**Kick-off: folding vertical climber for the home**

Our retail customers want a vertical climber: the user stands on two pedals, holds two moving handles, and climbs on the spot. Buyers live in flats and put it away after use. We plan 30,000 a year.

**Use**
- Users up to 150 kg, who may put all their weight on one pedal, and from 1.55 to 1.90 m tall. Handle height adjusts by at least 200 mm, without tools.
- Step of at least 350 mm.
- Pedals stay at least 100 mm above the floor, so that no foot is caught under them.
- Also a pair of grips that don't move.
- With the frame held down, each handle takes 500 N, pulled level towards the user or pressed down, without lasting bend.
- It shows steps and time, and needs no mains lead.

**Room**
- In use: within 1.0 x 1.0 m of floor, under a 2.5 m ceiling.
- Folded, without tools: at most 450 mm deep and 2.0 m high.
- At most 18 kg, since one person folds and moves it.
- Dry rooms, sweaty hands, hard floors that must not be marked.

**Standard**
Home class of EN ISO 20957, including 12,000 loaded cycles.

**Cost**
Factory cost of 70 dollars at most. At that price every bought unit has to earn its place.

**Shop and suppliers**
We have laser and plasma cutting, presses, tube and wire bending, machining, robot and hand welding, plating and paint lines. Regular suppliers cover castings, forgings, extrusions, plastic and rubber mouldings, upholstery, springs, bearings, dampers, electronics and fasteners.

Please show me the layout, with its reasons, before any tooling is ordered.

---

**What the user does to the machine**

1. **Two loads govern.** One is 150 kg on one pedal, taken as 1,500 N. The other is 500 N level on a handle at its highest. For daily leaning back I assume two thirds of that, 335 N.

**Making one foot lift the other**

2. **A rope joins the sides.** A damper per pedal would give adjustable resistance, but it means two bought units with over 350 mm of stroke, plus return springs. Against 70 dollars, one rope over one pulley wins, and body weight does the work. With the weight shared between the pedals, each rope leg carries about 725 N; the rope breaks at 9 kN. Its centreline runs on a 90 mm circle, 18 times its 5 mm diameter, so both legs drop straight to anchors 45 mm either side of centre.

**Standing up to a pull at 2.3 m**

3. **An A-frame, not a single post.** On a single post, 500 N at 2.26 m puts 1,130 Nm into the foot, just where it would have to fold. Two rails, a rear leg and a floor brace form a triangle instead. With the pedal high, the brace carries only about 180 N.
4. **The mast leans 14.5 degrees away from the user.** At the top setting this puts the hands about 435 mm ahead of the feet, so the user leans in. The price is a tread that slopes down to the toe by the same angle. Whether soles hold on it must be tried; if not, the pedal needs a wedge.

**Holding a pedal that hangs out to one side**

5. **Carriage and handle upright are one long beam.** The pedal's middle is 115 mm outside the rope. With the rope taken as holding the full 1,450 N along the mast, the twist is 167 Nm. Carriage rollers alone, 60 mm apart in height, would take 2.8 kN each. I bolt a square slider to the carriage and guide it again near the mast's top, 640 to 1,040 mm above the upper outer roller. The side force falls to 260 N at worst.
6. **Everything rolls.** Each carriage has three flanged nylon rollers with bronze bushes on ground steel spacers. The upper guide has an acetal roller before and behind each slider. Against rails and sliders only the flanges rub, under side loads.
7. **The pedal rests on the carriage's edge.** Its 25 x 15 mm steel arm hinges inside the carriage and lies on the outer wall. The load acts 45 mm beyond that wall: 65.3 Nm / 938 mm³ = 70 MPa. The pedal folds up for storage.

**Handles that adjust without bending**

8. **A post telescopes in each slider.** Five holes at 60 mm pitch give 240 mm, locked by an 8 mm spring button.
9. **The proof pull sets the walls.** It is 484 N across the mast. At the top of the stroke the lever to the upper guide is 1,143 mm, so the slider sees 553 Nm.
   - A 30 x 30 x 1.5 slider (1,483 mm³) would reach 373 MPa and yield, in S355 steel.
   - At 2 mm (1,865 mm³) it has 297 MPa.
   - The 24 x 24 x 2 post has 484 N x 597 mm / 1,117 mm³ = 259 MPa.

   These walls cost mass that I would rather have saved.
10. **The fixed grips are removable.** Two 22 mm bars slide into a socket behind the rails and lock with spring buttons.

**One bar at the foot of the mast**

11. **A 14 mm cross bar does three jobs.** It carries the rubber stops, the brace's pivot and the cord pulleys. A landing carriage loads it 21 mm outside the rail: 1,450 x 21 / 269 = 113 MPa. The stops give 200 mm of travel each way from the middle.
12. **Two elastic cords** keep the rope taut and draw the pedals back to the middle.

**Feet and folding**

13. **Each base is two bent tubes in a sleeve.** A tube bent at both ends couldn't be threaded through. The ends point slightly down, so the frame stands on its rubber caps. With the pedal low, the near front foot carries about 960 N at 182 mm from the sleeve: 175 Nm / 1,510 mm³ = 116 MPa in 38 x 1.5 tube, or about 130 MPa with the twist.
14. **One pin locks both states.** Pull it, unhook the cords, swing up the brace and fold the leg to the mast. The same pin then locks the leg, which traps the brace. The posts push right down to shorten the machine.

**How it is made at 30,000 a year**

- Straight tubes: sawn and drilled square to the wall. The 15 x 15 x 1.5 tube serves brace, cord post and pedal wings.
- Base tubes: CNC bent, one radius and angle for all four.
- Carriages, bridge, yoke, keeper and hinge bracket: progressive dies, all 3 mm plate, inside bend radius 3 mm. The brace's fork is 1.5 mm, and the carriages' landing plates are blanked from 4 mm.
- Weldments: MIG in fixtures, then powder coated, with play left for the coat.
- Cross bar, guide pins, pulley collars: turned and zinc plated. Roller spacers: ground and oiled.
- Rollers and pulleys, pedals (glass-filled PP), cover and guard (ABS): injection moulded, with draft and even walls.
- Caps, grips and buffers: compression-moulded EPDM. Stop sleeves: cut from rubber tube.
- Bought: rope and cords with their ends, bearing, bushes, counter with reed sensor, magnet, spring buttons, pin, plugs and fasteners.

**Order of assembly**

1. Weld and coat the frame, leg, brace, carriages, sliders, pedal arms and handles.
2. Fit brace, cord pulleys, cross bar, stops and clips.
3. Press the collars into the bearing and the bearing into the pulley, lay the rope over it and bolt it in.
4. Put each carriage round its rail from outside, then add its inner roller and the rope's end.
5. Fit the rear guide rollers. Snap each liner into its slider over the post's relief holes, and push the post home. Bolt the sliders on and fit the front guide rollers.
6. Fit magnet, sensor, cover, guard and counter.
7. Hinge the leg, pin the brace, and add bases, fixed grips and cords.

**Check against the brief**

- 150 kg on one pedal: to be tested. The sections above hold a still load, but I expect the front base tube to bed in at the sleeve's rim and bolt hole, leaving about 1 mm of set. If that grows with use, the tube needs a thicker wall. A landing's shock on the cross bar must still be worked out, and may call for a thicker bar or softer stops.
- Handle adjustment, 200 mm: met, 240 mm.
- Users from 1.55 to 1.90 m: to be tested. The grips stand 1.45 to 1.69 m above the treads, near eye height.
- Step, 350 mm: met, 400 mm.
- Pedal above floor, 100 mm: met, about 155 mm at the stop. The carriage itself closes on its rubber stop, a nip point for the safety test. A thin folded bellows from each stop to its carriage must keep fingers out over the whole stroke. Packed, it may raise the stops by 25 mm at most, since each millimetre costs two of the 50 mm of step to spare; that must be tried.
- Fixed grips, one pair: met, two bars.
- 500 N on a handle: to be tested. Slider and post stay below yield; the nylon liner and the handle bar's joint need proof.
- Steps and time, no mains: steps are met, by a counter with its own cell; the parts list asks for time as well, which the supplier has yet to confirm.
- Floor in use, 1.0 x 1.0 m: met as drawn, about 830 x 880 mm. The longer front tubes would break it, at 880 + 155 = 1,035 mm, and the folded depth too, unless the rear ones shrink.
- Ceiling, 2.5 m: met by the machine, 2.28 m at the top setting and top of the stroke. A 1.90 m user who stood up straight on a fully raised pedal would nearly touch it: 2,500 - 577 - 1,900 = 23 mm, before shoes. His weight makes that pedal sink, but his head room while climbing must be measured; if it is short, the top of the stroke must come down.
- Folded, 450 mm deep and 2.0 m high: met as drawn, about 360 mm deep, and 1.8 m high with one side fully raised.
- Folding without tools: met, but the frame must be tipped about 11 degrees onto its front feet.
- 18 kg: missed, at an estimated 21 kg. Slider and post walls are part of the reason. The longer front tubes called for below bring it to at least 21.2 + 0.5 = 21.7 kg. I see no cheap way to shed 3.7 kg: would you accept 21.7 kg, or pay for aluminium sliders and posts, whose larger sections must be worked out? At a third of the density and about a quarter more section, their 6 kg would become 2.5 kg. The longer front tubes take back their 0.5 kg, so the sum is 21.2 - 6 + 2.5 + 0.5 = 18.2 kg. That still misses, if barely; shorter rear tubes will give a little back, and the scales must decide.
- Floor marking and sweat: to be tested; rubber feet, coated steel.
- EN ISO 20957 and 12,000 cycles: safety is missed as it stands, since the frame can tip towards the user and the carriages can nip a finger at their stops. The 12,000 cycles are to be tested.
- 70 dollars: not costed, which must be done before tooling. The rope drive, shared stock and one plate thickness for most stampings serve it.

Two more weak points. The front feet stand only 114 mm ahead of the mast's foot, so a user who leans back far enough will tip the machine; that belongs in the stability test. At a 335 N pull at the top setting, a 150 kg user's weight acts 335 x 1.69 / 1,471 = 0.385 m behind the lowered tread; with the machine's own weight counted, the front tubes must reach at least 155 mm further towards him. The other handle then stands 387 mm higher; a pull there asks for more reach, still to be worked out. Folded depth leaves only 450 - 360 = 90 mm and the floor 1,000 - 880 = 120 mm, so the rear tubes must become shorter, and steeper too, or the folded frame leans back too far. Both depths must still be worked out, as must the front base bolts, whose twist more than doubles. The bushes' flanges will wear through the carriage's coating and then run, oiled, on steel, so those faces must be masked before coating.

**It can still tip and pinch**

The model that follows has none of these changes yet. The tipping and the pinching hold up its release for tooling; the weight waits for your answer.

design.py (build123d, millimetres) builds the pieces and their assembly, and ends with product, the parts list, where each made piece names the folder of its shop programs. Its other words: bodies: what moves as one, the first standing still; joins: how the copies of a body hold; joints: a tree, each at 0 in the pose drawn; flexible: thin and springy; stops: copies that meet at the end of a range; couples: gears, screws, belts and cables; cables: drawn only; order: each copy with the way it comes from, and how far; show: about six seconds of the product at work; carries: the load of its use; yearly: how many are made in a year; spec: the ratings, loads, sizes and flows of such a product; turn: leaves its place by turning. Part 1 of 2:

FILE: design.py
"""Folding vertical climber. On the mast, u points to the user, v across and w up along the rails."""
import math

from build123d import *


SIDES = (-1, 1)
ON = (Align.CENTER, Align.CENTER, Align.MIN)
UNDER = (Align.CENTER, Align.CENTER, Align.MAX)
M8_HOLE, M10_HOLE, SCREW_HOLE, M5_HOLE, BUTTON_HOLE = 8.5, 10.5, 5.3, 5.5, 8.3
PLATE = 3  # stampings; the inside radius of a bend is one thickness
PLAY = 0.2

# Tubes: depth, width, wall
RAIL, SLIDER, POST = (30, 20, 2), (30, 30, 2), (24, 24, 2)  # the post leaves room for the liner in the slider
LEG, BRACE = (15, 30, 1.5), (15, 15, 1.5)
# Round tubes: diameter, wall
BASE, SLEEVE, BAR, SOCKET = (38, 1.5), (44, 2.6), (22, 1.5), (25.4, 1.4)
EYE, BRACE_EYE, SPACER, COLLAR = (18, 2.8), (18, 1.8), (12, 1.8), (15, 2.4)

# Bases
CAP_D, CAP_LEN, CAP_END = 45, 38, 4
BASE_LIFT = 8  # the bent ends point down, so that the loaded frame stands on its caps
BASE_Z = CAP_D / 2 + BASE_LIFT
BASE_BEND, BASE_R, BASE_GAP, BASE_BOLT_Y = 55, 110, 2, 70
FRONT_SLEEVE, FRONT_RUN, FRONT_TAIL = 200, 145, 82
REAR_SLEEVE, REAR_RUN, REAR_TAIL = 260, 240, 115

# Mast
LEAN = 14.5
RAIL_V, RAIL_FOOT, RAIL_TOP = 62, 17, 1200
RAIL_BACK, RAIL_OUT, RAIL_IN = -RAIL[0] / 2, RAIL_V + RAIL[1] / 2, RAIL_V - RAIL[1] / 2
CROSS_W, CROSS_D, CROSS_HOLE, CROSS_LEN = 47, 14, 14.4, 230
STOP, STOP_LEN, STOP_V = (30, 8.2), 38, RAIL_OUT + PLAY  # rubber of 85 Shore A
CROSS_CLIP, GUIDE_CLIP, CLIP_PLAY = (10, 20, 1.2), (9, 18.5, 1.1), 0.1  # DIN 6799: groove, outside, thickness
CLIP_V = STOP_V + STOP_LEN + (CROSS_CLIP[2] + CLIP_PLAY) / 2  # beyond the stop sleeves, where the bar isn't bent
BRIDGE_W, BRIDGE_LEN, BRIDGE_FLANGE = 964, 180, 23  # behind the cover
BRIDGE_BACK, BRIDGE_INSIDE = RAIL_BACK - PLATE, 2 * (RAIL_OUT + PLAY)

# Carriage rollers
ROLLER_WAIST, ROLLER_D, ROLLER_LEN, ROLLER_GAP, ROLLER_FLANGE = 24, 35, 39, 30.6, 3.7
BUSH_BORE, BUSH_D, BUSH_LEN = 12, 16, 20
BUSH_FLANGE_D, BUSH_FLANGE_T = 20, 2  # takes the thrust against the cheek
BUSH_SEAT = BUSH_D - 0.2  # stays tight when the nylon is warm and damp
JOURNAL_D, JOURNAL_STOCK = BUSH_BORE - 0.05, (12.5, 2)
SPAN = 44  # between the cheeks of a carriage
ROLL = ROLLER_WAIST / 2 + PLAY

CARRIAGE_W, CARRIAGE_V, CARRIAGE_LOW, CARRIAGE_HIGH = 322, 115, -56, 112
CARRIAGE_FACE = SPAN / 2 + PLATE
ROLLERS = [(RAIL_OUT + ROLL, -37), (RAIL_OUT + ROLL, 0), (RAIL_IN - ROLL, 23)]
SLIDER_U, SLIDER_V = 3.5, 29
SLIDER_BOLTS, SLIDER_BUSH_HOLE = [(SLIDER_V, 54), (SLIDER_V, 100)], SPACER[0] + 0.1  # clamp on bushes welded through the slider
PIVOT = (87, 30)
ARM = (25, 15)  # flat bar under the pedal
ANCHOR = (45, 70)
CORD_V, HOOK_EDGE, HOOK_HOLE, HOOK_HOLE_UP = 33, -13, 6, 8  # the cord hooks into the rear cheek
CARRIAGE_BOLTS = [*ROLLERS, PIVOT, *SLIDER_BOLTS]
LEDGE = PIVOT[1] - ARM[1] / 2  # the pedal arm rests on this edge
CARRIAGE_CHEEK = [(CARRIAGE_LOW, 6, 0), (CARRIAGE_LOW, 50, 10), (HOOK_EDGE, 72, 6), (HOOK_EDGE, 101, 8), (CARRIAGE_HIGH, 101, 10), (CARRIAGE_HIGH, 72, 10),
                  (44, 40, 6), (44, 18, 8), (LEDGE, 13, 7), (LEDGE, 6, 0)]
CARRIAGE_HOLES = [*[(w, CARRIAGE_V - v, M8_HOLE) for v, w in (*CARRIAGE_BOLTS, ANCHOR)], (HOOK_EDGE + HOOK_HOLE_UP, CARRIAGE_V - CORD_V, HOOK_HOLE)]
FOOT, FOOT_T = (2 * CARRIAGE_FACE, 40, 2 * PLATE), 4  # welded under the carriage; it lands on the stop sleeve
BUFFER_D, BUFFER_H, BUFFER_FLOOR = 22, 8, 4
BUFFER_W = LEDGE - BUFFER_D / 2 + 0.5  # cushions the arm before it meets the ledge
TRAVEL = CARRIAGE_W + CARRIAGE_LOW - FOOT_T - CROSS_W - STOP[0] / 2  # each way from the middle

# Pedal; distances are from its pivot
WAVE_D, WAVE_BORE, WAVE_T, WAVE_GAP = 18, 12.2, 0.2, 0.8  # 1.38 high when free; its drag keeps the folded pedal up
EYE_LEN, ARM_FOOT, ARM_LEN = SPAN - WAVE_GAP, EYE[0] / 2, 114
PEDAL_FROM, PEDAL_WIDTH, PEDAL_LEN, PEDAL_H, PEDAL_CORNER = 22, 102, 106, 18.5, 20
TREAD, PEDAL_WALL, PEDAL_RIB, PEDAL_CELLS, PEDAL_DRAFT = 4.5, 3.5, 2.5, 5, 3
STUD_D, STUD_H, STUD_PITCH = 5, 1.5, 16
PEDAL_SCREWS = (41, 105)
PEDAL_MID, WING_LEN = PEDAL_FROM + PEDAL_WIDTH / 2, 35  # two wings make the arm a cross, under toe and heel

# Sliders and handles
SLIDER_W, SLIDER_TOP = CARRIAGE_W + 42, 1508
SLIDER_LEN, SLIDER_BORE, POST_BORE = SLIDER_TOP - SLIDER_W, SLIDER[0] - 2 * SLIDER[2], POST[0] - 2 * POST[2]
LOCK_DROP, LOCK_PITCH, LOCK_COUNT = 90, 60, 5  # height settings, in the outer face
BUTTON_D, BUTTON_UP, POST_STAND, BAR_STAND = 8, 90, 4.5, 3.8
HANDLE_W = 2105
POST_W = SLIDER_TOP - LOCK_DROP - BUTTON_UP
POST_LEN, POST_COPE = HANDLE_W - POST_W, 3
SKIRT_LEN, PIP_DROP, PIP_HOLE = 18, 11, 5  # of liner and tail plug
RELIEF_UP, RELIEF_D = 30, 14  # the liner's skirt gives into this hole in the post while its pips enter the slider
LINER_SIDE, LINER_COLLAR, LINER_BORE = SLIDER[0] + 3, 8, POST[0] + 0.3
TAIL_SIDE, TAIL_HEAD, TAIL_WALL = SLIDER_BORE - 0.3, 10, 2  # guides the post's foot in the slider
SEAM_DEEP, SEAM_WIDE = 0.7, 5  # grooves in the tail plug clear the tube's weld seam
HANDLE_BAR_V, HANDLE_BAR_LEN, FIXED_BAR_V, FIXED_BAR_LEN = SLIDER_V - POST[1] / 2, 170, 25, 260
GRIP_D, GRIP_END, GRIP_PITCH, GRIP_GROOVE, HANDLE_GRIP, FIXED_GRIP = 33, 5, 13, 1.2, 135, 180

# Upper guide: a flanged roller runs in front of each slider and another behind it
GUIDE_W, GUIDE_WAIST, GUIDE_D, GUIDE_FLANGE, GUIDE_PIN_D, GUIDE_PIN_LEN = 1162, 20, 30, 3.5, 12, 108
GUIDE_U = [SLIDER_U + s * (SLIDER[0] / 2 + GUIDE_WAIST / 2 + PLAY) for s in SIDES]
YOKE_LEN, YOKE_DEEP, YOKE_INSIDE = 34, 81, 2 * (RAIL_IN - PLATE)
YOKE_BACK = GUIDE_U[0] - GUIDE_D / 2 - 1 - PLATE
SOCKET_LEN, SOCKET_LOCK_V = 200, 80
SOCKET_U, SOCKET_W = RAIL_BACK - SOCKET[0] / 2, GUIDE_W + (YOKE_LEN + SOCKET[0]) / 2
BAR_LOCK_V = SOCKET_LOCK_V + (M8_HOLE - BUTTON_D) / 2  # the button bears on the edge of the socket's hole

# Rope pulley and its guard
PULLEY_W, PULLEY_R, PULLEY_D, PULLEY_WIDE, ROPE_D = 1037, ANCHOR[0], 98, 13, 5
BEARING = (12, 28, 8)  # 6001
BEARING_SEAT = BEARING[1] - 0.24
RING_GROOVE, RING_SLOT, RING_T, RING_EDGE = 29.4, 1.3, 1.2, 2.2  # DIN 472 28 x 1.2
HUB_FACE = BEARING[2] / 2 + RING_SLOT + RING_EDGE
THIN_NUT, TERMINAL_T, TERMINAL_LEN = 4, 4, 40
ROPE_U = -CARRIAGE_FACE - THIN_NUT - TERMINAL_T / 2
COLLAR_LEN = BRIDGE_BACK - ROPE_U - BEARING[2] / 2
SPIGOT_D, SPIGOT_LEN, SPIGOT_LEAD = BEARING[0] + 0.01, 3.7, (0.15, 0.5)  # each collar is pressed into the bearing up to its shoulder
KEEPER_LEN, KEEPER_INSIDE = 40, PULLEY_D + 6  # carries the far end of the pulley bolt and keeps the rope on
KEEPER_BACK = 2 * ROPE_U - BRIDGE_BACK - PLATE
GUARD_LEN, GUARD_WIDE, GUARD_DEEP, GUARD_WALL, GUARD_CORNER, GUARD_EDGE, GUARD_DRAFT = 110, 122, 32, 2.5, 10, 7, 2
GUARD_EAR, GUARD_SCREW, GUARD_HOLE, ROPE_SLOT, CHEEK_SLOT = 14, 64, 20, 8, 5

# Rear leg
HINGE_U, HINGE_W, LEG_LEN, LEG_NOSE, LEG_FOOT = -62, 1110, 1090, 20, 21
BRACKET_TOP, BRACKET_WEB, BRACKET_LEN, BRACKET_DEEP, BRACKET_LOBE, BRACKET_INSIDE = 25, 38, 60, 41, 59, LEG[1] + 6
LEG_STOP_D, LEG_STOP_UP, LEG_STOP_LEN = 10, 16, 46
LEG_BUSH, LEG_BUSH_LEN, LEG_HOLE = (11, 1.3), BRACKET_INSIDE - 0.6, 11.1  # welded in; the lock nut is set to a light drag
LEG_FOLD, LEG_OVER = 27, 1.5  # at its stop the open leg still holds the clevis under the brace's end
FOLD_PIN = 24  # below the hinge; here the lock pin locks the folded leg, which traps the brace against the mast

# Brace and elastic cords
BRACE_RISE, BRACE_LEN, BRACE_NOSE, BRACE_PIN, BRACE_FOLD = 3.5, 546, 5, 536, 68
BRACE_EYE_LEN, BRACE_DROP = 28, (BRACE_EYE[0] + BRACE[1]) / 2
CLEVIS_T, CLEVIS_LEN, CLEVIS_H, CLEVIS_INSIDE, PIN_HOLE, BRACE_HOLE, PIN_LEN = 1.5, 48, 21, 16, 6.3, 7, 57
BRACE_STOP_D, BRACE_STOP_LEN = 6, 22  # the brace butts on it when the pin holes line up
CORD_POST_X, CORD_POST_LEN, CORD_BOLT_UP = 487, 36, 21
CORD_D, CORD_R, CORD_PULLEY_D, CORD_PULLEY_WIDE, CORD_PULLEY_LEN = 6, 14.5, 42, 16.5, 37.2  # the front sleeve keeps the cords in their pulleys
CORD_EYE_T, CORD_EYE_LEN, FERRULE_D = 3, 56, 12
HOOK_R, HOOK_WIRE, HOOK_LEN, HOOK_FERRULE = 6.5, 3, 31, (9, 18)
HOOK_LEAN, HOOK_LOW, HOOK_HIGH = 8, 25, -3  # it follows the cord: its slant at mid stroke, and its swing to each end

# Cover and counter
COVER_W, COVER_LEN, COVER_WIDE, COVER_FRONT, COVER_WALL, COVER_DRAFT = 910, 298, 158, 49, 2.5, 3
COVER_RIM = (18, -12)  # at the lower and upper end
COVER_CORNERS, COVER_EDGE = (20, 10), 5
NOTCH_WIDE, NOTCH_U = SLIDER[1] + 8, SLIDER_U + SLIDER[0] / 2 + 4
COVER_SCREWS = [PULLEY_W + s * GUARD_SCREW for s in SIDES]  # they hold the guard too
BOSS_D, BOSS_PILOT = 10, 3.8
COUNTER_W, SEAT_D, SEAT_FLOOR_D, SEAT_DEEP, SEAT_HOLE = 1100, 88, 76, 8, 62
COUNTER_D, COUNTER_H, COUNTER_BACK = 72, 7, 14
NAIL_NOTCH = 14  # lets a fingertip under the counter's bezel
DISPLAY, DISPLAY_UP, KEY_D, KEY_DOWN = (22, 38, 1), 8, 12, 18
MAGNET_U, MAGNET_W = 7.5, 915  # passes between the flanges of the guide rollers if the slider is lifted too far
SENSOR_W, SENSOR = 935, (6, 23, 14)  # end-on to the magnet, so that it closes once a pass
SENSOR_U, SENSOR_V = SENSOR[0] / 2 - RAIL_BACK, RAIL_OUT - SENSOR[1] / 2
LEAD_D, LEAD_V, LEAD_W, LEAD_CLIP = 2.5, 42, 1020, (6, 10, 10)  # holds the lead off the sliders
LEAD_U = COVER_FRONT - COVER_WALL - LEAD_CLIP[0] / 2

# Places
MAST = Location((0, 0, BASE_Z), (0, -LEAN, 0))
HINGE = (MAST * Pos(HINGE_U, 0, HINGE_W)).position
LEG_LEAN = math.degrees(math.acos((HINGE.Z - BASE_Z) / LEG_LEN))
AT_LEG = Location(HINGE, (0, LEG_LEAN, 0))
REAR_X = (AT_LEG * Pos(0, 0, -LEG_LEN)).position.X
AT_BRACE = Location((MAST * Pos(0, 0, CROSS_W)).position, (0, BRACE_RISE, 0))
AT_BRACKET = MAST * Plane((BRIDGE_BACK, 0, HINGE_W + BRACKET_TOP), (-1, 0, 0), (0, 0, -1)).location
LEG_STOP = AT_LEG * Rot(0, LEG_OVER, 0) * Pos((LEG[0] + LEG_STOP_D) / 2, 0, LEG_STOP_UP)
BRACE_HEEL = (AT_LEG.inverse() * AT_BRACE * Pos(-BRACE_LEN, 0, -BRACE_DROP - BRACE[1] / 2)).position
AT_CLEVIS = AT_LEG * Pos(LEG[0] / 2, 0, BRACE_HEEL.Z - CLEVIS_T)
AT_PIN = AT_BRACE * Pos(-BRACE_PIN, 0, -BRACE_DROP)
AT_FOLD_PIN = AT_LEG * Rot(0, -LEG_FOLD, 0) * Pos(0, 0, -FOLD_PIN)
BRACE_STOP = AT_BRACE * Pos(-BRACE_LEN - BRACE_STOP_D / 2 - 0.5, 0, -BRACE_DROP)
AT_CORD_POST = AT_BRACE * Pos(-CORD_POST_X, 0, -BRACE_EYE[0] / 2)


def cheek_hole(piece, place, d):
    spot = (piece.inverse() * place).position
    return round(spot.X, 2), round(spot.Z, 2), d


def plain_cheek(length, height, t, r):
    return [(0, 2 * t, 0), (0, height, r[0]), (length, height, r[1]), (length, 2 * t, 0)]


BRIDGE_CHEEK = plain_cheek(BRIDGE_LEN, BRIDGE_FLANGE, PLATE, (5, 5))
BRIDGE_HOLES = [(PULLEY_W - BRIDGE_W, 0, M10_HOLE), *[(w - BRIDGE_W, s * RAIL_V, SCREW_HOLE) for w in COVER_SCREWS for s in SIDES]]
YOKE_CHEEK = plain_cheek(YOKE_LEN, YOKE_DEEP, PLATE, (10, 10))
YOKE_HOLES = [(YOKE_LEN / 2, u - YOKE_BACK, GUIDE_PIN_D + 0.3) for u in GUIDE_U]
KEEPER_CHEEK = plain_cheek(KEEPER_LEN, BRIDGE_BACK - KEEPER_BACK, PLATE, (2, 2))
KEEPER_HOLES = [(KEEPER_LEN / 2, 0, M10_HOLE)]
BRACKET_CHEEK = [(0, 6, 0), (0, BRACKET_DEEP, 2), (26, BRACKET_DEEP, 6), (34, BRACKET_LOBE, 8), (BRACKET_LEN, BRACKET_LOBE, 12), (BRACKET_LEN, 9, 15),
                 (BRACKET_WEB, 9, 1.5), (BRACKET_WEB, 6, 0)]
BRACKET_HOLES = [cheek_hole(AT_BRACKET, place, d) for place, d in ((AT_LEG, M8_HOLE), (LEG_STOP, LEG_STOP_D + 0.1), (AT_FOLD_PIN, PIN_HOLE))]
CLEVIS_CHEEK = plain_cheek(CLEVIS_LEN, CLEVIS_H, CLEVIS_T, (1, 8))
CLEVIS_HOLES = [cheek_hole(AT_CLEVIS, AT_PIN, PIN_HOLE), cheek_hole(AT_CLEVIS, BRACE_STOP, BRACE_STOP_D + 0.1)]
COVER_SLOPE = COVER_RIM[0] - COVER_RIM[1] - 0.5
COVER_PARTING = Plane((0, 0, COVER_RIM[0]), (COVER_LEN, 0, -COVER_SLOPE), (COVER_SLOPE, 0, COVER_LEN))


# Stock shapes

def rounded(corners):
    """A face through corners (x, y, radius)."""
    with BuildSketch() as shape:
        Polygon(*[c[:2] for c in corners], align=None)
        for x, y, r in corners:
            if r:
                fillet(shape.vertices().sort_by_distance((x, y, 0))[0], r)
    return shape.sketch


def box_tube(section, start, end):
    depth, width, wall = section
    with BuildPart() as tube:
        with BuildSketch(Plane.XY.offset(start)):
            RectangleRounded(depth, width, wall + 1)
            RectangleRounded(depth - 2 * wall, width - 2 * wall, 1, mode=Mode.SUBTRACT)
        extrude(amount=end - start)
    return tube.part


def round_tube(section, start, end):
    d, wall = section
    with BuildPart() as tube:
        with BuildSketch(Plane.XY.offset(start)):
            Circle(d / 2)
            Circle(d / 2 - wall, mode=Mode.SUBTRACT)
        extrude(amount=end - start)
    return tube.part


def drilled(tube, along_x=(), along_y=(), front=()):
    """Cross holes (z, diameter) through both walls, or through the +x wall only."""
    with BuildPart() as piece:
        add(tube)
        for holes, turn, align in ((along_x, (0, 90, 0), Align.CENTER), (along_y, (90, 0, 0), Align.CENTER), (front, (0, 90, 0), ON)):
            for z, d in holes:
                with Locations((0, 0, z)):
                    Cylinder(d / 2, 60, rotation=turn, align=align, mode=Mode.SUBTRACT)
    return piece.part


def channel(inside, t, cheek, cheek_holes=(), web_holes=()):
    """A stamped U: the web lies on z = 0, the bends run along x. cheek: corners (x, z, radius); holes: (x, z or y, diameter)."""
    with BuildPart() as piece:
        with BuildSketch(Plane.YZ.offset(cheek[0][0])):
            with Locations((0, 3 * t)):
                RectangleRounded(inside + 2 * t, 6 * t, 2 * t)
                RectangleRounded(inside, 4 * t, t, mode=Mode.SUBTRACT)
            split(bisect_by=Plane.XZ.offset(-2 * t))
        extrude(amount=cheek[-1][0] - cheek[0][0])
        with BuildSketch(Plane.XZ.offset(inside / 2), Plane.XZ.offset(-inside / 2 - t)):
            add(rounded(cheek))
            for x, z, d in cheek_holes:
                with Locations((x, z)):
                    Circle(d / 2, mode=Mode.SUBTRACT)
        extrude(amount=t, dir=(0, -1, 0))
        for x, y, d in web_holes:
            with Locations((x, y, t)):
                Hole(d / 2, t)
    return piece.part


def revolved(corners):
    """A body about z, from the corners (r, z, radius) of its section."""
    with BuildPart() as piece:
        with BuildSketch(Plane.XZ):
            add(rounded(corners))
        revolve(axis=Axis.Z)
    return piece.part


def mirrored(half):
    return [*half, *[(r, -z, f) for r, z, f in reversed(half) if z]]


# Frame

def make_rail():
    return drilled(box_tube(RAIL, RAIL_FOOT, RAIL_TOP), [(w, SCREW_HOLE) for w in COVER_SCREWS], [(0, SLEEVE[0]), (CROSS_W, CROSS_HOLE)])


def sleeve(length):
    return drilled(round_tube(SLEEVE, -length / 2, length / 2), [(s * BASE_BOLT_Y, M8_HOLE) for s in SIDES])


def make_front_sleeve():
    return sleeve(FRONT_SLEEVE)


def make_rear_sleeve():
    return sleeve(REAR_SLEEVE)


def base_path(run, tail):
    with BuildLine(Plane.XZ) as path:
        straight = Line((0, BASE_GAP), (0, run))
        bend = JernArc((0, run), (0, 1), BASE_R, -BASE_BEND)
        PolarLine(bend @ 1, tail, 90 - BASE_BEND)
    return path.wire()


def base_tube(run, tail):
    with BuildPart() as tube:
        with BuildSketch(Plane.XY.offset(BASE_GAP)):
            Circle(BASE[0] / 2)
            Circle(BASE[0] / 2 - BASE[1], mode=Mode.SUBTRACT)
        sweep(path=base_path(run, tail))
    return drilled(tube.part, [(BASE_BOLT_Y, M8_HOLE)])


def make_front_base():
    return base_tube(FRONT_RUN, FRONT_TAIL)


def make_rear_base():
    return base_tube(REAR_RUN, REAR_TAIL)


def soft_cap(d, length, end, bore):
    """Closed at z = 0 to end; the tube comes from below."""
    return revolved([(0, 0, 0), (bore / 2, 0, 0), (bore / 2, end - length, 0), (d / 2 - 1, end - length, 0), (d / 2, end - length + 1, 0), (d / 2, end, end), (0, end, 0)])


def make_foot_cap():
    return soft_cap(CAP_D, CAP_LEN, CAP_END, BASE[0] - 0.6)


def make_stop_sleeve():
    return round_tube(STOP, 0, STOP_LEN)


def make_bridge():
    return channel(BRIDGE_INSIDE, PLATE, BRIDGE_CHEEK, web_holes=BRIDGE_HOLES)


def make_pulley_keeper():
    return channel(KEEPER_INSIDE, PLATE, KEEPER_CHEEK, web_holes=KEEPER_HOLES)


def make_guide_yoke():
    return channel(YOKE_INSIDE, PLATE, YOKE_CHEEK, YOKE_HOLES)

def make_hinge_bracket():
    return channel(BRACKET_INSIDE, PLATE, BRACKET_CHEEK, BRACKET_HOLES)


def rod(d, length):
    with BuildPart() as pin:
        Cylinder(d / 2, length)
    return pin.part


def make_leg_stop():
    return rod(LEG_STOP_D, LEG_STOP_LEN)


def make_brace_stop():
    return rod(BRACE_STOP_D, BRACE_STOP_LEN)


def make_grip_socket():
    return drilled(round_tube(SOCKET, -SOCKET_LEN / 2, SOCKET_LEN / 2), front=[(s * SOCKET_LOCK_V, M8_HOLE) for s in SIDES])


def make_fixed_bar():
    return drilled(round_tube(BAR, FIXED_BAR_V, FIXED_BAR_V + FIXED_BAR_LEN), front=[(BAR_LOCK_V, BUTTON_HOLE)])


def grooved_bar(d, length, clip, grooves):
    """grooves: the middle of each E-clip."""
    with BuildPart() as bar:
        Cylinder(d / 2, length)
        chamfer(bar.edges().filter_by(GeomType.CIRCLE), 1)
        with BuildSketch(*[Plane.XY.offset(z) for z in grooves]):
            Circle(d)
            Circle(clip[0] / 2, mode=Mode.SUBTRACT)
        extrude(amount=(clip[2] + CLIP_PLAY) / 2, both=True, mode=Mode.SUBTRACT)
    return bar.part

def make_cross_bar():
    return grooved_bar(CROSS_D, CROSS_LEN, CROSS_CLIP, [s * CLIP_V for s in SIDES])


def make_guide_pin():
    return grooved_bar(GUIDE_PIN_D, GUIDE_PIN_LEN, GUIDE_CLIP, [0])


def make_rear_leg():
    return drilled(box_tube(LEG, LEG_FOOT - LEG_LEN, LEG_NOSE), along_y=[(-LEG_LEN, SLEEVE[0]), (0, LEG_HOLE), (-FOLD_PIN, BRACE_HOLE)])


def make_leg_bush():
    return round_tube(LEG_BUSH, -LEG_BUSH_LEN / 2, LEG_BUSH_LEN / 2)


def make_clevis():
    return channel(CLEVIS_INSIDE, CLEVIS_T, CLEVIS_CHEEK, CLEVIS_HOLES)


def make_brace():
    return drilled(box_tube(BRACE, -BRACE_NOSE, BRACE_LEN), along_y=[(BRACE_PIN, BRACE_HOLE)])


def make_cord_post():
    return drilled(box_tube(BRACE, 0, CORD_POST_LEN), along_y=[(CORD_BOLT_UP, M8_HOLE)])


def make_hinge_eye():
    return round_tube(EYE, -EYE_LEN / 2, EYE_LEN / 2)


def make_brace_eye():
    return round_tube(BRACE_EYE, -BRACE_EYE_LEN / 2, BRACE_EYE_LEN / 2)


# Moving parts

def make_carriage():
    return channel(SPAN, PLATE, CARRIAGE_CHEEK, CARRIAGE_HOLES, [(BUFFER_W, 0, M5_HOLE)])


def make_carriage_foot():
    with BuildPart() as plate:
        with BuildSketch():
            RectangleRounded(*FOOT)
        extrude(amount=FOOT_T)
    return plate.part


def spool_end(bore, waist, rim, flange, end):
    """Half the section of a flanged roller, from the mouth of its bore to its waist; radii."""
    root = ROLLER_GAP / 2
    return [(bore, end, 0), (waist - 0.3, end, 0), (waist, root + flange, 0), (rim, root + flange, 0), (rim, root + 0.5, 0), (waist + 0.6, root, 0), (waist, root - 0.6, 0)]


def make_roller():
    return revolved(mirrored(spool_end(BUSH_SEAT / 2, ROLLER_WAIST / 2, ROLLER_D / 2, ROLLER_FLANGE, ROLLER_LEN / 2)))


def make_guide_roller():
    """Runs greased on its pin, between the yoke's cheek (+z) and the E-clip in the middle."""
    bore, play = (GUIDE_PIN_D + PLAY) / 2, 0.4
    outer, inner = [spool_end(bore + 0.01 * end, GUIDE_WAIST / 2, GUIDE_D / 2, GUIDE_FLANGE, end - play) for end in (YOKE_INSIDE / 2 - SLIDER_V, SLIDER_V - GUIDE_CLIP[2] / 2)]
    return revolved([(bore, 0, 0), *outer, *[(r, -z, 0) for r, z, _ in reversed(inner)]])


def make_roller_spacer():
    bore = JOURNAL_STOCK[0] - 2 * JOURNAL_STOCK[1]
    return round_tube((JOURNAL_D, (JOURNAL_D - bore) / 2), -SPAN / 2, SPAN / 2)


def make_pivot_spacer():
    return round_tube(SPACER, -SPAN / 2, SPAN / 2)


def make_slider_bush():
    return round_tube(SPACER, -SPAN / 2, SPAN / 2)


def make_pulley_collar():
    """Its shoulder is z = 0, and the spigot points down."""
    rim, bore, spigot = COLLAR[0] / 2, COLLAR[0] / 2 - COLLAR[1], SPIGOT_D / 2
    return revolved([(bore, COLLAR_LEN, 0), (bore, -SPIGOT_LEN, 0), (spigot - SPIGOT_LEAD[0], -SPIGOT_LEN, 0), (spigot, SPIGOT_LEAD[1] - SPIGOT_LEN, 0),
                     (spigot, 0, 0), (rim, 0, 0), (rim, COLLAR_LEN, 0)])


def make_rope_pulley():
    seat, side, hub, root, rim, half = BEARING_SEAT / 2, BEARING[2] / 2, BEARING[1] / 2 + 3.5, PULLEY_R - ROPE_D / 2, PULLEY_D / 2, PULLEY_WIDE / 2
    slot = [(seat, -side - RING_SLOT, 0), (RING_GROOVE / 2, -side - RING_SLOT, 0), (RING_GROOVE / 2, -side, 0), (seat, -side, 0)]
    body = [(hub + 0.3, -1.75, 1), (hub, -HUB_FACE, 0), (seat, -HUB_FACE, 0), *slot,
            (seat, side, 0), (seat - 2, side, 0), (seat - 2, side + 2, 0), (hub, side + 2, 0), (hub + 0.3, 1.75, 1)]
    flange = [(root - 3.5, 1.75, 0), (root - 2, 4.5, 0), (rim - 3, half, 0), (rim, half, 0), (rim, half - 2, 0)]
    with BuildPart() as pulley:
        add(revolved([*body, *mirrored(flange)]))
        add(revolved(rope_groove(root, ROPE_D / 2 + 0.2, rim)), mode=Mode.SUBTRACT)
    return pulley.part


def rope_groove(root, r, rim):
    """A V with a round bottom of radius r."""
    flank = math.radians(22)
    apex = root + r - r / math.sin(flank)
    return [(apex, 0, r), (rim + 1, (rim + 1 - apex) * math.tan(flank), 0), (rim + 1, (apex - rim - 1) * math.tan(flank), 0)]


def make_cord_pulley():
    bore, end, rim = CROSS_D / 2 + 0.2, CORD_PULLEY_LEN / 2, CORD_PULLEY_D / 2
    with BuildPart() as pulley:
        add(revolved(mirrored([(bore, 0, 0), (bore + 0.2, end, 0), (bore + 2.5, end, 0), (bore + 2.8, 4.5, 0), (rim, CORD_PULLEY_WIDE / 2, 0)])))
        add(revolved(rope_groove(CORD_R - CORD_D / 2, CORD_D / 2 + 0.2, rim)), mode=Mode.SUBTRACT)
    return pulley.part


def make_pedal_buffer():
    return revolved([(M5_HOLE / 2, 0, 0), (BUFFER_D / 2, 0, 0), (BUFFER_D / 2, BUFFER_H, 2), (5.5, BUFFER_H, 0), (5.5, BUFFER_FLOOR, 0), (M5_HOLE / 2, BUFFER_FLOOR, 0)])


def make_pedal_arm():
    """Lies along z from the pivot; +y is up."""
    with BuildPart() as arm:
        with BuildSketch(Plane.XY.offset(ARM_FOOT)):
            RectangleRounded(*ARM, 1)
        extrude(amount=ARM_LEN - ARM_FOOT)
        with Locations(*[Location((0, ARM[1] / 2, z), (-90, 0, 0)) for z in PEDAL_SCREWS]):
            Hole(5 / 2)  # M5
    return arm.part


def make_pedal_wing():
    return box_tube(BRACE, 0, WING_LEN)


def pedal_outline(inset):
    x, y, c = PEDAL_WIDTH / 2 - inset, PEDAL_LEN / 2 - inset, PEDAL_CORNER - 0.6 * inset
    quarter = [(x, y - c), (x - c, y), (c - x, y), (-x, y - c)]
    return Pos(PEDAL_MID, 0) * rounded([(s * a, s * b, 8 - inset) for s in (1, -1) for a, b in quarter])


def pedal_pockets():
    """The channels for the arm and its wings, and the cells between the ribs, from below."""
    channel_half, pitch = ARM[0] / 2 + 0.4, (PEDAL_WIDTH - 2 * PEDAL_WALL + PEDAL_RIB) / PEDAL_CELLS
    with BuildPart() as pockets:
        with BuildSketch(Plane.XY.offset(TREAD - PEDAL_H)):
            with Locations((PEDAL_MID, 0)):
                with GridLocations(pitch, 1, PEDAL_CELLS, 1):
                    Rectangle(pitch - PEDAL_RIB + 0.4, PEDAL_LEN)
            add(pedal_outline(PEDAL_WALL), mode=Mode.INTERSECT)
            Rectangle(4 * PEDAL_WIDTH, 2 * (channel_half + PEDAL_RIB), mode=Mode.SUBTRACT)
            with Locations((PEDAL_FROM + PEDAL_WIDTH - PEDAL_WALL, 0)):
                Rectangle(PEDAL_WIDTH, 2 * channel_half, align=(Align.MAX, Align.CENTER))
            with Locations((PEDAL_MID, 0)):
                Rectangle(pitch - PEDAL_RIB + 0.4, PEDAL_LEN / 2)
        extrude(amount=PEDAL_H - TREAD, taper=1)
    return pockets.part


def pedal_body():
    with BuildPart() as body:
        with BuildSketch(Plane.XY.offset(TREAD - PEDAL_H)):
            add(pedal_outline(0))
        extrude(amount=PEDAL_H, taper=PEDAL_DRAFT)
        fillet(body.faces().sort_by(Axis.Z)[-1].edges(), 2.5)
    return body.part


def make_pedal():
    """x runs outward from the pivot; the arm's top face is z = 0."""
    with BuildPart() as pedal:
        add(pedal_body())
        add(pedal_pockets(), mode=Mode.SUBTRACT)
        field = pedal_outline(6).face()
        grid = GridLocations(STUD_PITCH, STUD_PITCH, 6, 6).local_locations
        studs = [p.position + (PEDAL_MID, 0, 0) for p in grid]
        with Locations(*[(p.X, p.Y, TREAD) for p in studs if field.is_inside(p)]):
            Cone(STUD_D / 2, STUD_D / 2 - 0.5, STUD_H, align=ON)
        with Locations(*[(x, 0, TREAD) for x in PEDAL_SCREWS]):
            CounterSinkHole(M5_HOLE / 2, 5.6, TREAD, 90)
    return pedal.part


def slider_holes():
    """Sliders and posts stand with +x outward, so that y lies fore and aft."""
    bushes = [(CARRIAGE_W + w - SLIDER_W, SLIDER_BUSH_HOLE) for v, w in SLIDER_BOLTS]
    settings = [(SLIDER_LEN - LOCK_DROP - k * LOCK_PITCH, M8_HOLE) for k in range(LOCK_COUNT)]
    return [], [*bushes, (SLIDER_LEN - PIP_DROP, PIP_HOLE)], settings


def make_slider():
    return drilled(box_tube(SLIDER, 0, SLIDER_LEN), *slider_holes())


def tube_insert(head, height, draft, r, skirt, bore):
    """z = 0 is the tube's mouth; two ramped pips on the skirt snap into its holes."""
    with BuildPart() as insert:
        with BuildSketch():
            RectangleRounded(head, head, r)
        extrude(amount=height, taper=draft)
        with BuildSketch():
            RectangleRounded(skirt, skirt, 1.5)
        extrude(amount=-SKIRT_LEN, taper=0.5)
        with BuildSketch(Plane.YZ):
            with Locations((skirt / 2, -PIP_DROP)):
                Polygon((-0.3, -1.9), (0.6, 1.2), (0.6, 1.9), (-0.3, 1.9), align=None)
            mirror(about=Plane.YZ)
        extrude(amount=1.5, both=True)
        with BuildSketch(Plane.XY.offset(-SKIRT_LEN)):
            RectangleRounded(bore, bore, 2.6)
        extrude(amount=SKIRT_LEN + height, taper=-0.5, mode=Mode.SUBTRACT)
    return insert.part


def make_liner():
    return tube_insert(LINER_SIDE, LINER_COLLAR, 3, 4, SLIDER_BORE, LINER_BORE)


def make_tail_plug():
    with BuildPart() as piece:
        add(tube_insert(TAIL_SIDE, TAIL_HEAD, 0.5, 2.5, POST_BORE, POST_BORE - 2 * TAIL_WALL))
        with BuildSketch(Plane.XY.offset(TAIL_WALL)):
            RectangleRounded(POST_BORE, POST_BORE, 1.5)
        extrude(amount=TAIL_HEAD, taper=-1, mode=Mode.SUBTRACT)
        with BuildSketch():
            with PolarLocations(TAIL_SIDE / 2, 4):
                Rectangle(2 * SEAM_DEEP, SEAM_WIDE)
        extrude(amount=TAIL_HEAD, taper=-0.5, mode=Mode.SUBTRACT)
    return piece.part


def post_holes():
    return [(POST_LEN, BAR[0])], [(PIP_DROP, PIP_HOLE), (RELIEF_UP, RELIEF_D)], [(BUTTON_UP, BUTTON_HOLE)]


def make_handle_post():
    return drilled(box_tube(POST, 0, POST_LEN - POST_COPE), *post_holes())


def make_handle_bar():
    return round_tube(BAR, 0, HANDLE_BAR_LEN)


def grip(length):
    r = GRIP_D / 2
    with BuildPart() as piece:
        add(soft_cap(GRIP_D, length, GRIP_END, BAR[0] - 0.6))
        with Locations(*[(0, 0, -k * GRIP_PITCH) for k in range(1, length // GRIP_PITCH)]):
            add(revolved([(r - GRIP_GROOVE, 0, 0), (r + GRIP_GROOVE, 6, 0), (r + GRIP_GROOVE, -6, 0)]), mode=Mode.SUBTRACT)
    return piece.part


def make_handle_grip():
    return grip(HANDLE_GRIP)


def make_fixed_grip():
    return grip(FIXED_GRIP)


# Cover: x runs up the rails from its lower end, z is u

def cover_body(inset):
    half, low, top = COVER_WIDE / 2 - inset, *[r - inset for r in COVER_CORNERS]
    with BuildPart() as body:
        with BuildSketch(Plane.XY.offset(COVER_RIM[1])):
            add(rounded([(inset, -half, low), (COVER_LEN - inset, -half, top), (COVER_LEN - inset, half, top), (inset, half, low)]))
        extrude(amount=COVER_FRONT - inset - COVER_RIM[1], taper=COVER_DRAFT)
        fillet(body.faces().sort_by(Axis.Z)[-1].edges(), COVER_EDGE - inset)
        with Locations((COUNTER_W - COVER_W, 0, COVER_FRONT - inset)):
            Cone(SEAT_FLOOR_D / 2 + inset / 2, SEAT_D / 2 + inset / 2, SEAT_DEEP, align=UNDER, mode=Mode.SUBTRACT)
    return body.part


def notches(places, wide, floor, top, start, length):
    """Run along x through a shell's ends, open toward its rim."""
    flare = (top - floor) * math.tan(math.radians(4))
    with BuildPart() as cuts:
        with BuildSketch(Plane.YZ.offset(start)):
            with Locations(*[(y, 0) for y in places]):
                add(rounded([(-wide / 2 - flare, floor, 0), (wide / 2 + flare, floor, 0), (wide / 2, top, 2), (-wide / 2, top, 2)]))
        extrude(amount=length)
    return cuts.part


def cover_notches():
    """One for each slider; the tongue between them keeps fingers from the guide rollers."""
    return notches([s * SLIDER_V for s in SIDES], NOTCH_WIDE, COVER_RIM[1] - 1, NOTCH_U, -COVER_LEN / 2, 2 * COVER_LEN)


def make_cover():
    with BuildPart() as cover:
        add(cover_body(0))
        add(cover_body(COVER_WALL), mode=Mode.SUBTRACT)
        add(cover_notches(), mode=Mode.SUBTRACT)
        split(bisect_by=COVER_PARTING)
        with Locations((COUNTER_W - COVER_W, 0, COVER_FRONT)):
            Hole(SEAT_HOLE / 2)
            with PolarLocations(COUNTER_D / 2 - 1, 2):
                Hole(NAIL_NOTCH / 2)
        boss = COVER_FRONT - COVER_WALL + RAIL_BACK
        with Locations(*[(w - COVER_W, s * RAIL_V, -RAIL_BACK) for w in COVER_SCREWS for s in SIDES]):
            Cone(BOSS_D / 2 - 0.4, BOSS_D / 2, boss, align=ON)
            Cone(BOSS_PILOT / 2 + 0.1, BOSS_PILOT / 2 - 0.2, boss, align=ON, mode=Mode.SUBTRACT)
    return cover.part


# Pulley guard: x runs up the rails from the pulley's axis, z aft from the bridge

def guard_body(inset):
    with BuildPart() as body:
        with BuildSketch():
            RectangleRounded(GUARD_LEN - 2 * inset, GUARD_WIDE - 2 * inset, GUARD_CORNER - inset)
        extrude(amount=GUARD_DEEP - inset, taper=GUARD_DRAFT)
        fillet(body.faces().sort_by(Axis.Z)[-1].edges(), GUARD_EDGE - inset)
    return body.part


def guard_notches():
    """For the rope; they are too narrow for a finger."""
    return notches([s * PULLEY_R for s in SIDES], ROPE_SLOT, -1, BRIDGE_BACK - ROPE_U + ROPE_SLOT / 2, -GUARD_LEN, GUARD_LEN)


def make_pulley_guard():
    with BuildPart() as guard:
        add(guard_body(0))
        with BuildSketch():
            with GridLocations(1, 2 * RAIL_V, 1, 2):
                SlotCenterToCenter(2 * GUARD_SCREW, GUARD_EAR)
            with GridLocations(2 * GUARD_SCREW, 2 * RAIL_V, 2, 2):
                Circle(SCREW_HOLE / 2, mode=Mode.SUBTRACT)
        extrude(amount=GUARD_WALL)
        add(guard_body(GUARD_WALL), mode=Mode.SUBTRACT)
        add(guard_notches(), mode=Mode.SUBTRACT)
        with BuildSketch():
            Circle(GUARD_HOLE / 2)
            with Locations(*[(GUARD_LEN / 2, s * (BRACKET_INSIDE + PLATE) / 2) for s in SIDES]):  # the hinge bracket's cheeks pass here
                SlotCenterToCenter(2 * (PULLEY_W + GUARD_LEN / 2 - HINGE_W - BRACKET_TOP + BRACKET_LOBE), CHEEK_SLOT)
        extrude(amount=GUARD_DEEP, taper=-3, mode=Mode.SUBTRACT)
    return guard.part

# Bought parts

def button_screw(d, length):
    head, height, key = {5: (9.5, 2.75, 3), 8: (14, 4.4, 5), 10: (17.5, 5.5, 6)}[d]
    with BuildPart() as screw:
        with BuildSketch(Plane.XZ):
            with BuildLine():
                Polyline((0.2 * head, height), (0, height), (0, -length), (d / 2, -length), (d / 2, 0), (head / 2, 0), (head / 2, 0.15 * height))
                RadiusArc((0.2 * head, height), (head / 2, 0.15 * height), 0.55 * head)
            make_face()
        revolve(axis=Axis.Z)
        with BuildSketch(Plane.XY.offset(height)):
            RegularPolygon(key / 2, 6, major_radius=False)
        extrude(amount=-0.6 * height, mode=Mode.SUBTRACT)
    return screw.part


def hexagon(flats, height, bore=0, dome=0, shank=0):
    """A nut, a lock nut with its dome, or a bolt with its shank."""
    with BuildPart() as piece:
        with BuildSketch():
            RegularPolygon(flats / 2, 6, major_radius=False)
        extrude(amount=height)
        if dome:
            Cylinder(0.47 * flats, dome, align=ON)
        if shank:
            Cylinder(bore / 2, shank, align=UNDER)
        else:
            Hole(bore / 2)
    return piece.part


def make_sunk_screw():
    return revolved([(0, 0, 0), (0, -16, 0), (2.5, -16, 0), (2.5, -3.1, 0), (5.6, 0, 0)])


def make_cover_screw():
    return revolved([(0, 4, 0), (0, -50, 0), (0.5, -50, 0), (2.4, -46, 0), (2.4, 0, 0), (4.55, 0, 0), (4.55, 4, 2)])


def e_clip(groove, d, t):
    with BuildPart() as clip:
        with BuildSketch():
            Circle(d / 2)
            Circle(groove / 2, mode=Mode.SUBTRACT)
            Rectangle(d, 0.84 * groove, align=(Align.MIN, Align.CENTER), mode=Mode.SUBTRACT)
        extrude(amount=t)
    return clip.part


def make_wave_washer():
    """Three waves, at their working height."""
    wave, turns = (WAVE_GAP - WAVE_T) / 2, [math.radians(a) for a in range(0, 360, 10)]
    rims = [Edge.make_spline([(d / 2 * math.cos(a), d / 2 * math.sin(a), wave + wave * math.cos(3 * a)) for a in turns], periodic=True) for d in (WAVE_BORE, WAVE_D)]
    with BuildPart() as washer:
        extrude(Face.make_surface_from_curves(*rims), amount=WAVE_T, dir=(0, 0, 1))
    return washer.part

def make_circlip():
    """As it lies in its groove; the plier holes are in the lugs beside the gap."""
    outer, lug, back, gap = RING_GROOVE / 2, 4.8, 2.9, 5.4
    with BuildPart() as ring:
        with BuildSketch():
            Circle(outer)
            with Locations((0, -0.2 * back)):
                Circle(outer - 0.8 * back, mode=Mode.SUBTRACT)
            with PolarLocations(outer, 2, -110, 40, endpoint=True):
                Rectangle(2 * lug, 6.5)
            Circle(outer, mode=Mode.INTERSECT)
            Rectangle(gap, 2 * outer, align=(Align.CENTER, Align.MAX), mode=Mode.SUBTRACT)
            with PolarLocations(outer - lug + 2, 2, -115, 50, endpoint=True):
                Circle(1, mode=Mode.SUBTRACT)
        extrude(amount=RING_T)
    return ring.part


def plug(depth, width, wall, r):
    """A tube plug; the tube's end is z = 0."""
    with BuildPart() as piece:
        with BuildSketch():
            RectangleRounded(depth, width, r) if r else Circle(depth / 2)
        extrude(amount=3)
        fillet(piece.faces().sort_by(Axis.Z)[-1].edges(), 1.2)
        with BuildSketch():
            RectangleRounded(depth - 2 * wall, width - 2 * wall, r - wall) if r else Circle(depth / 2 - wall + 0.05)
        extrude(amount=-10)
        Cylinder(width / 2 - wall - 2, 10, align=UNDER, mode=Mode.SUBTRACT)
    return piece.part


def button_spring(seat, length):
    """The V of spring strip of a snap button; it lies along +z in its tube."""
    leaf, back = seat - 0.3, length - 6.3
    with BuildPart() as clip:
        with BuildSketch(Plane.XZ):
            with BuildLine():
                FilletPolyline((leaf, -6), (leaf, 6), (2.4, back), (-2.4, back), (-leaf, 6), (-leaf, -6), radius=1.8)
            trace(line_width=0.6)
        extrude(amount=5, both=True)
    return clip.part


def button_head(seat, top, r):
    with BuildPart() as head:
        with Locations(Location((seat, 0, 0), (0, 90, 0))):
            Cylinder(BUTTON_D / 2, top - seat, align=ON)
        fillet(head.faces().sort_by(Axis.X)[-1].edges(), r)
    return head.part


def make_bush():
    """Its flange stands on z = 0."""
    with BuildPart() as bush:
        Cylinder(BUSH_FLANGE_D / 2, BUSH_FLANGE_T, align=ON)
        Cylinder(BUSH_D / 2, BUSH_LEN - BUSH_FLANGE_T, align=UNDER)
        Hole(BUSH_BORE / 2)
        ends = bush.faces().sort_by(Axis.Z)
        chamfer(ends[0].edges() + ends[-1].edges(), 0.4)
    return bush.part


def make_lock_pin():
    with BuildPart() as pin:
        add(revolved([(0, -PIN_LEN, 0), (3, -PIN_LEN, 1), (3, 0, 0), (5, 0, 0), (5, 2, 0), (3, 2, 0), (3, 10, 1), (0, 10, 0)]))
        with Locations((0, 0, 7)):
            Cylinder(1.25, 6, rotation=(0, 90, 0), mode=Mode.SUBTRACT)
    return pin.part


def make_pin_ring():
    with BuildPart() as ring:
        with Locations((0, 0, 18.6)):
            Torus(11.75, 0.75, rotation=(90, 0, 0))
    return ring.part


def eye_end(t, length, d, rise):
    """A flat eye for M8 on z = 0, with a ferrule along +x whose axis is rise high."""
    with BuildPart() as end:
        with BuildSketch():
            Circle(9)
            Rectangle(18, d / 2, align=(Align.MIN, Align.CENTER))
            Circle(M8_HOLE / 2, mode=Mode.SUBTRACT)
        extrude(amount=t)
        with Locations(Location((15, 0, rise), (0, 90, 0))):
            Cone(d / 2, d / 2 - 1, length - 15, align=ON)
    return end.part


def make_cord_hook():
    """Its loop lies about y, and the ferrule hangs below."""
    with BuildPart() as hook:
        with BuildLine(Plane.XZ):
            shank = Line((0, HOOK_FERRULE[1] - HOOK_LEN), (0, -HOOK_R * math.sqrt(3)))
            neck = JernArc(shank @ 1, shank % 1, HOOK_R, -60)
            JernArc(neck @ 1, neck % 1, HOOK_R, 250)
        with BuildSketch(Plane.XY.offset(HOOK_FERRULE[1] - HOOK_LEN)):
            Circle(HOOK_WIRE / 2)
        sweep()
        with Locations((0, 0, -HOOK_LEN)):
            Cylinder(HOOK_FERRULE[0] / 2, HOOK_FERRULE[1], align=ON)
    return hook.part


def make_counter():
    """Its bezel stands on z = 0; two side clips, ramped both ways, catch behind the seat."""
    hole = SEAT_HOLE / 2
    with BuildPart() as case:
        add(revolved([(0, -COUNTER_BACK, 0), (hole - 0.2, -COUNTER_BACK, 1), (hole - 0.2, 0, 0), (COUNTER_D / 2, 0, 0), (COUNTER_D / 2, COUNTER_H, 4), (0, COUNTER_H, 0)]))
        with Locations((DISPLAY_UP, 0, COUNTER_H)):
            Box(*DISPLAY, align=UNDER, mode=Mode.SUBTRACT)
        with Locations((-KEY_DOWN, 0, COUNTER_H)):
            add(disc(KEY_D, 1.5))
        with PolarLocations(0, 2, 90):
            with Locations((hole - 4, 0, 0)):
                Box(5, 12, COUNTER_BACK - 2, align=(Align.MIN, Align.CENTER, Align.MAX), mode=Mode.SUBTRACT)
        with BuildSketch(Plane.YZ):
            Polygon((hole - 1.6, 2 - COUNTER_BACK), (hole - 0.5, 2 - COUNTER_BACK), (hole - 0.5, -8), (hole + 0.5, -COVER_WALL - 0.55),
                    (hole - 0.5, 0.45 - COVER_WALL), (hole - 0.5, -0.5), (hole - 1.6, -0.5), align=None)
            mirror(about=Plane.YZ)
        extrude(amount=4, both=True)
    return case.part


def block(size):
    with BuildPart() as piece:
        Box(*size)
    return piece.part


def make_lead_clip():
    with BuildPart() as clip:
        Box(*LEAD_CLIP)
        Hole(LEAD_D / 2)
        Box(LEAD_CLIP[0], LEAD_D - 1, LEAD_CLIP[2], align=(Align.MAX, Align.CENTER, Align.CENTER), mode=Mode.SUBTRACT)
    return clip.part


def disc(d, h):
    return revolved([(0, 0, 0), (d / 2, 0, 0), (d / 2, h, 0.5), (0, h, 0)])


# Placing

def frame(origin, z, x=(1, 0, 0)):
    return Plane(origin, x, z).location


def mast(u, v, w, z=(0, 0, 1), x=(1, 0, 0)):
    return MAST * frame((u, v, w), z, x)


def fore(u, v, w):
    return mast(u, v, w, (1, 0, 0), (0, 0, 1))


def aft(u, v, w):
    return mast(u, v, w, (-1, 0, 0), (0, 0, 1))


def outward(s, u, v, w, x=(1, 0, 0)):
    return mast(u, s * v, w, (0, s, 0), x)


def upright(s, w):
    return mast(SLIDER_U, s * SLIDER_V, w, x=(0, s, 0))


def across(place, s, y, x=(1, 0, 0)):
    return place * frame((0, s * y, 0), (0, s, 0), x)


def on_carriages(spots):
    return [(s * v, CARRIAGE_W + w) for s in SIDES for v, w in spots]


def base_end(run, tail):
    return Location(base_path(run, tail) @ 1, (0, BASE_BEND, 0))


def base_halves(x, toward, run, tail):
    cant = math.asin(BASE_LIFT / (base_path(run, tail) @ 1).X)
    return [frame((x, 0, BASE_Z), (0, s, 0), (toward * math.cos(cant), 0, -math.sin(cant))) for s in SIDES]


FRONT_HALVES, REAR_HALVES = base_halves(0, 1, FRONT_RUN, FRONT_TAIL), base_halves(REAR_X, -1, REAR_RUN, REAR_TAIL)
BASE_ENDS = [half * base_end(FRONT_RUN, FRONT_TAIL) for half in FRONT_HALVES] + [half * base_end(REAR_RUN, REAR_TAIL) for half in REAR_HALVES]
BASE_BOLTS = [half * Location((SLEEVE[0] / 2, 0, BASE_BOLT_Y), (0, 90, 0)) for half in (*FRONT_HALVES, *REAR_HALVES)]
AXLES = [fore(0, v, w) for v, w in on_carriages(ROLLERS)]
GUIDES = [outward(s, u, SLIDER_V, GUIDE_W) for u in GUIDE_U for s in SIDES]
PIVOTS = [fore(0, v, w) for v, w in on_carriages([PIVOT])]
PEDALS = [mast(0, s * PIVOT[0], CARRIAGE_W + PIVOT[1] + ARM[1] / 2, x=(0, s, 0)) for s in SIDES]
CORD_EYES = [across(AT_CORD_POST * Pos(0, 0, CORD_BOLT_UP), s, BRACE[1] / 2) for s in SIDES]
HOOKS = [mast(PLATE / 2 - CARRIAGE_FACE, s * CORD_V, CARRIAGE_W + HOOK_EDGE + 0.25) * Rot(0, -HOOK_LEAN, 0) for s in SIDES]
BUTTONS = [upright(s, POST_W + BUTTON_UP) for s in SIDES]
AT_COUNTER = fore(COVER_FRONT - SEAT_DEEP, 0, COUNTER_W)

if __name__ == "__main__":
    rail, front_base, rear_base, foot_cap = make_rail(), make_front_base(), make_rear_base(), make_foot_cap()
    carriage, roller, spacer, eye, slider, liner = make_carriage(), make_roller(), make_roller_spacer(), make_hinge_eye(), make_slider(), make_liner()
    pedal, arm, buffer, post, bar = make_pedal(), make_pedal_arm(), make_pedal_buffer(), make_handle_post(), make_handle_bar()
    handle_grip, fixed_grip, fixed_bar, stop = make_handle_grip(), make_fixed_grip(), make_fixed_bar(), make_stop_sleeve()
    cord_pulley, collar, guide_roller, tail_plug = make_cord_pulley(), make_pulley_collar(), make_guide_roller(), make_tail_plug()
    axle_bolt, base_bolt, nut = button_screw(8, 65), button_screw(8, 55), hexagon(13, 6.8, 8, dome=9.2)
    cord_eye, terminal = eye_end(CORD_EYE_T, CORD_EYE_LEN, FERRULE_D, FERRULE_D / 2), eye_end(TERMINAL_T, TERMINAL_LEN, 9, TERMINAL_T / 2)
    post_seat, bar_seat, bush = POST[0] / 2 - POST[2], 8.05, make_bush()
    bar_button = button_spring(bar_seat, 45) + button_head(bar_seat, BAR[0] / 2 + BAR_STAND, 3.2)
    anchor_w, bracket_side = CARRIAGE_W + ANCHOR[1], BRACKET_INSIDE / 2 + PLATE
    assembly = Compound(children=[
        FRONT_HALVES[1] * make_front_sleeve(),  # Front sleeve-1
        *[mast(0, s * RAIL_V, 0) * rail for s in SIDES],  # Rail
        fore(BRIDGE_BACK, 0, BRIDGE_W) * make_bridge(),  # Bridge-1
        fore(KEEPER_BACK, 0, PULLEY_W - KEEPER_LEN / 2) * make_pulley_keeper(),  # Pulley keeper-1
        AT_BRACKET * make_hinge_bracket(),  # Hinge bracket-1
        across(LEG_STOP, 1, 0) * make_leg_stop(),  # Leg stop-1
        fore(YOKE_BACK, 0, GUIDE_W - YOKE_LEN / 2) * make_guide_yoke(),  # Guide yoke-1
        outward(1, SOCKET_U, 0, SOCKET_W, (-1, 0, 0)) * make_grip_socket(),  # Grip socket-1
        *[outward(s, SOCKET_U, 0, SOCKET_W, (-1, 0, 0)) * fixed_bar for s in SIDES],  # Fixed bar
        *[outward(s, SOCKET_U, BAR_LOCK_V, SOCKET_W, (-1, 0, 0)) * bar_button for s in SIDES],  # Bar button
        *[outward(s, SOCKET_U, FIXED_BAR_V + FIXED_BAR_LEN, SOCKET_W) * fixed_grip for s in SIDES],  # Fixed grip
        *[half * front_base for half in FRONT_HALVES],  # Front base
        *[half * rear_base for half in REAR_HALVES],  # Rear base
        *[end * foot_cap for end in BASE_ENDS],  # Foot cap
        *[place * base_bolt for place in BASE_BOLTS],  # Base bolt
        *[place * Location((0, 0, -SLEEVE[0]), (180, 0, 0)) * nut for place in BASE_BOLTS],  # Base nut
        AT_LEG * make_rear_leg(),  # Rear leg-1
        across(AT_LEG, 1, 0) * make_leg_bush(),  # Leg bush-1
        REAR_HALVES[1] * make_rear_sleeve(),  # Rear sleeve-1
        AT_CLEVIS * make_clevis(),  # Clevis-1
        across(BRACE_STOP, 1, 0) * make_brace_stop(),  # Brace stop-1
        across(AT_LEG, -1, bracket_side) * base_bolt,  # Hinge bolt-1
        across(AT_LEG, 1, bracket_side) * nut,  # Hinge nut-1
        across(AT_PIN, 1, CLEVIS_INSIDE / 2 + CLEVIS_T) * make_lock_pin(),  # Lock pin-1
        across(AT_PIN, 1, CLEVIS_INSIDE / 2 + CLEVIS_T) * make_pin_ring(),  # Pin ring-1
        outward(1, 0, 0, CROSS_W) * make_cross_bar(),  # Cross bar-1
        *[outward(s, 0, CLIP_V - CROSS_CLIP[2] / 2, CROSS_W, (-1, 0, 0)) * e_clip(*CROSS_CLIP) for s in SIDES],  # E-clip
        *[outward(s, 0, STOP_V, CROSS_W) * stop for s in SIDES],  # Stop sleeve
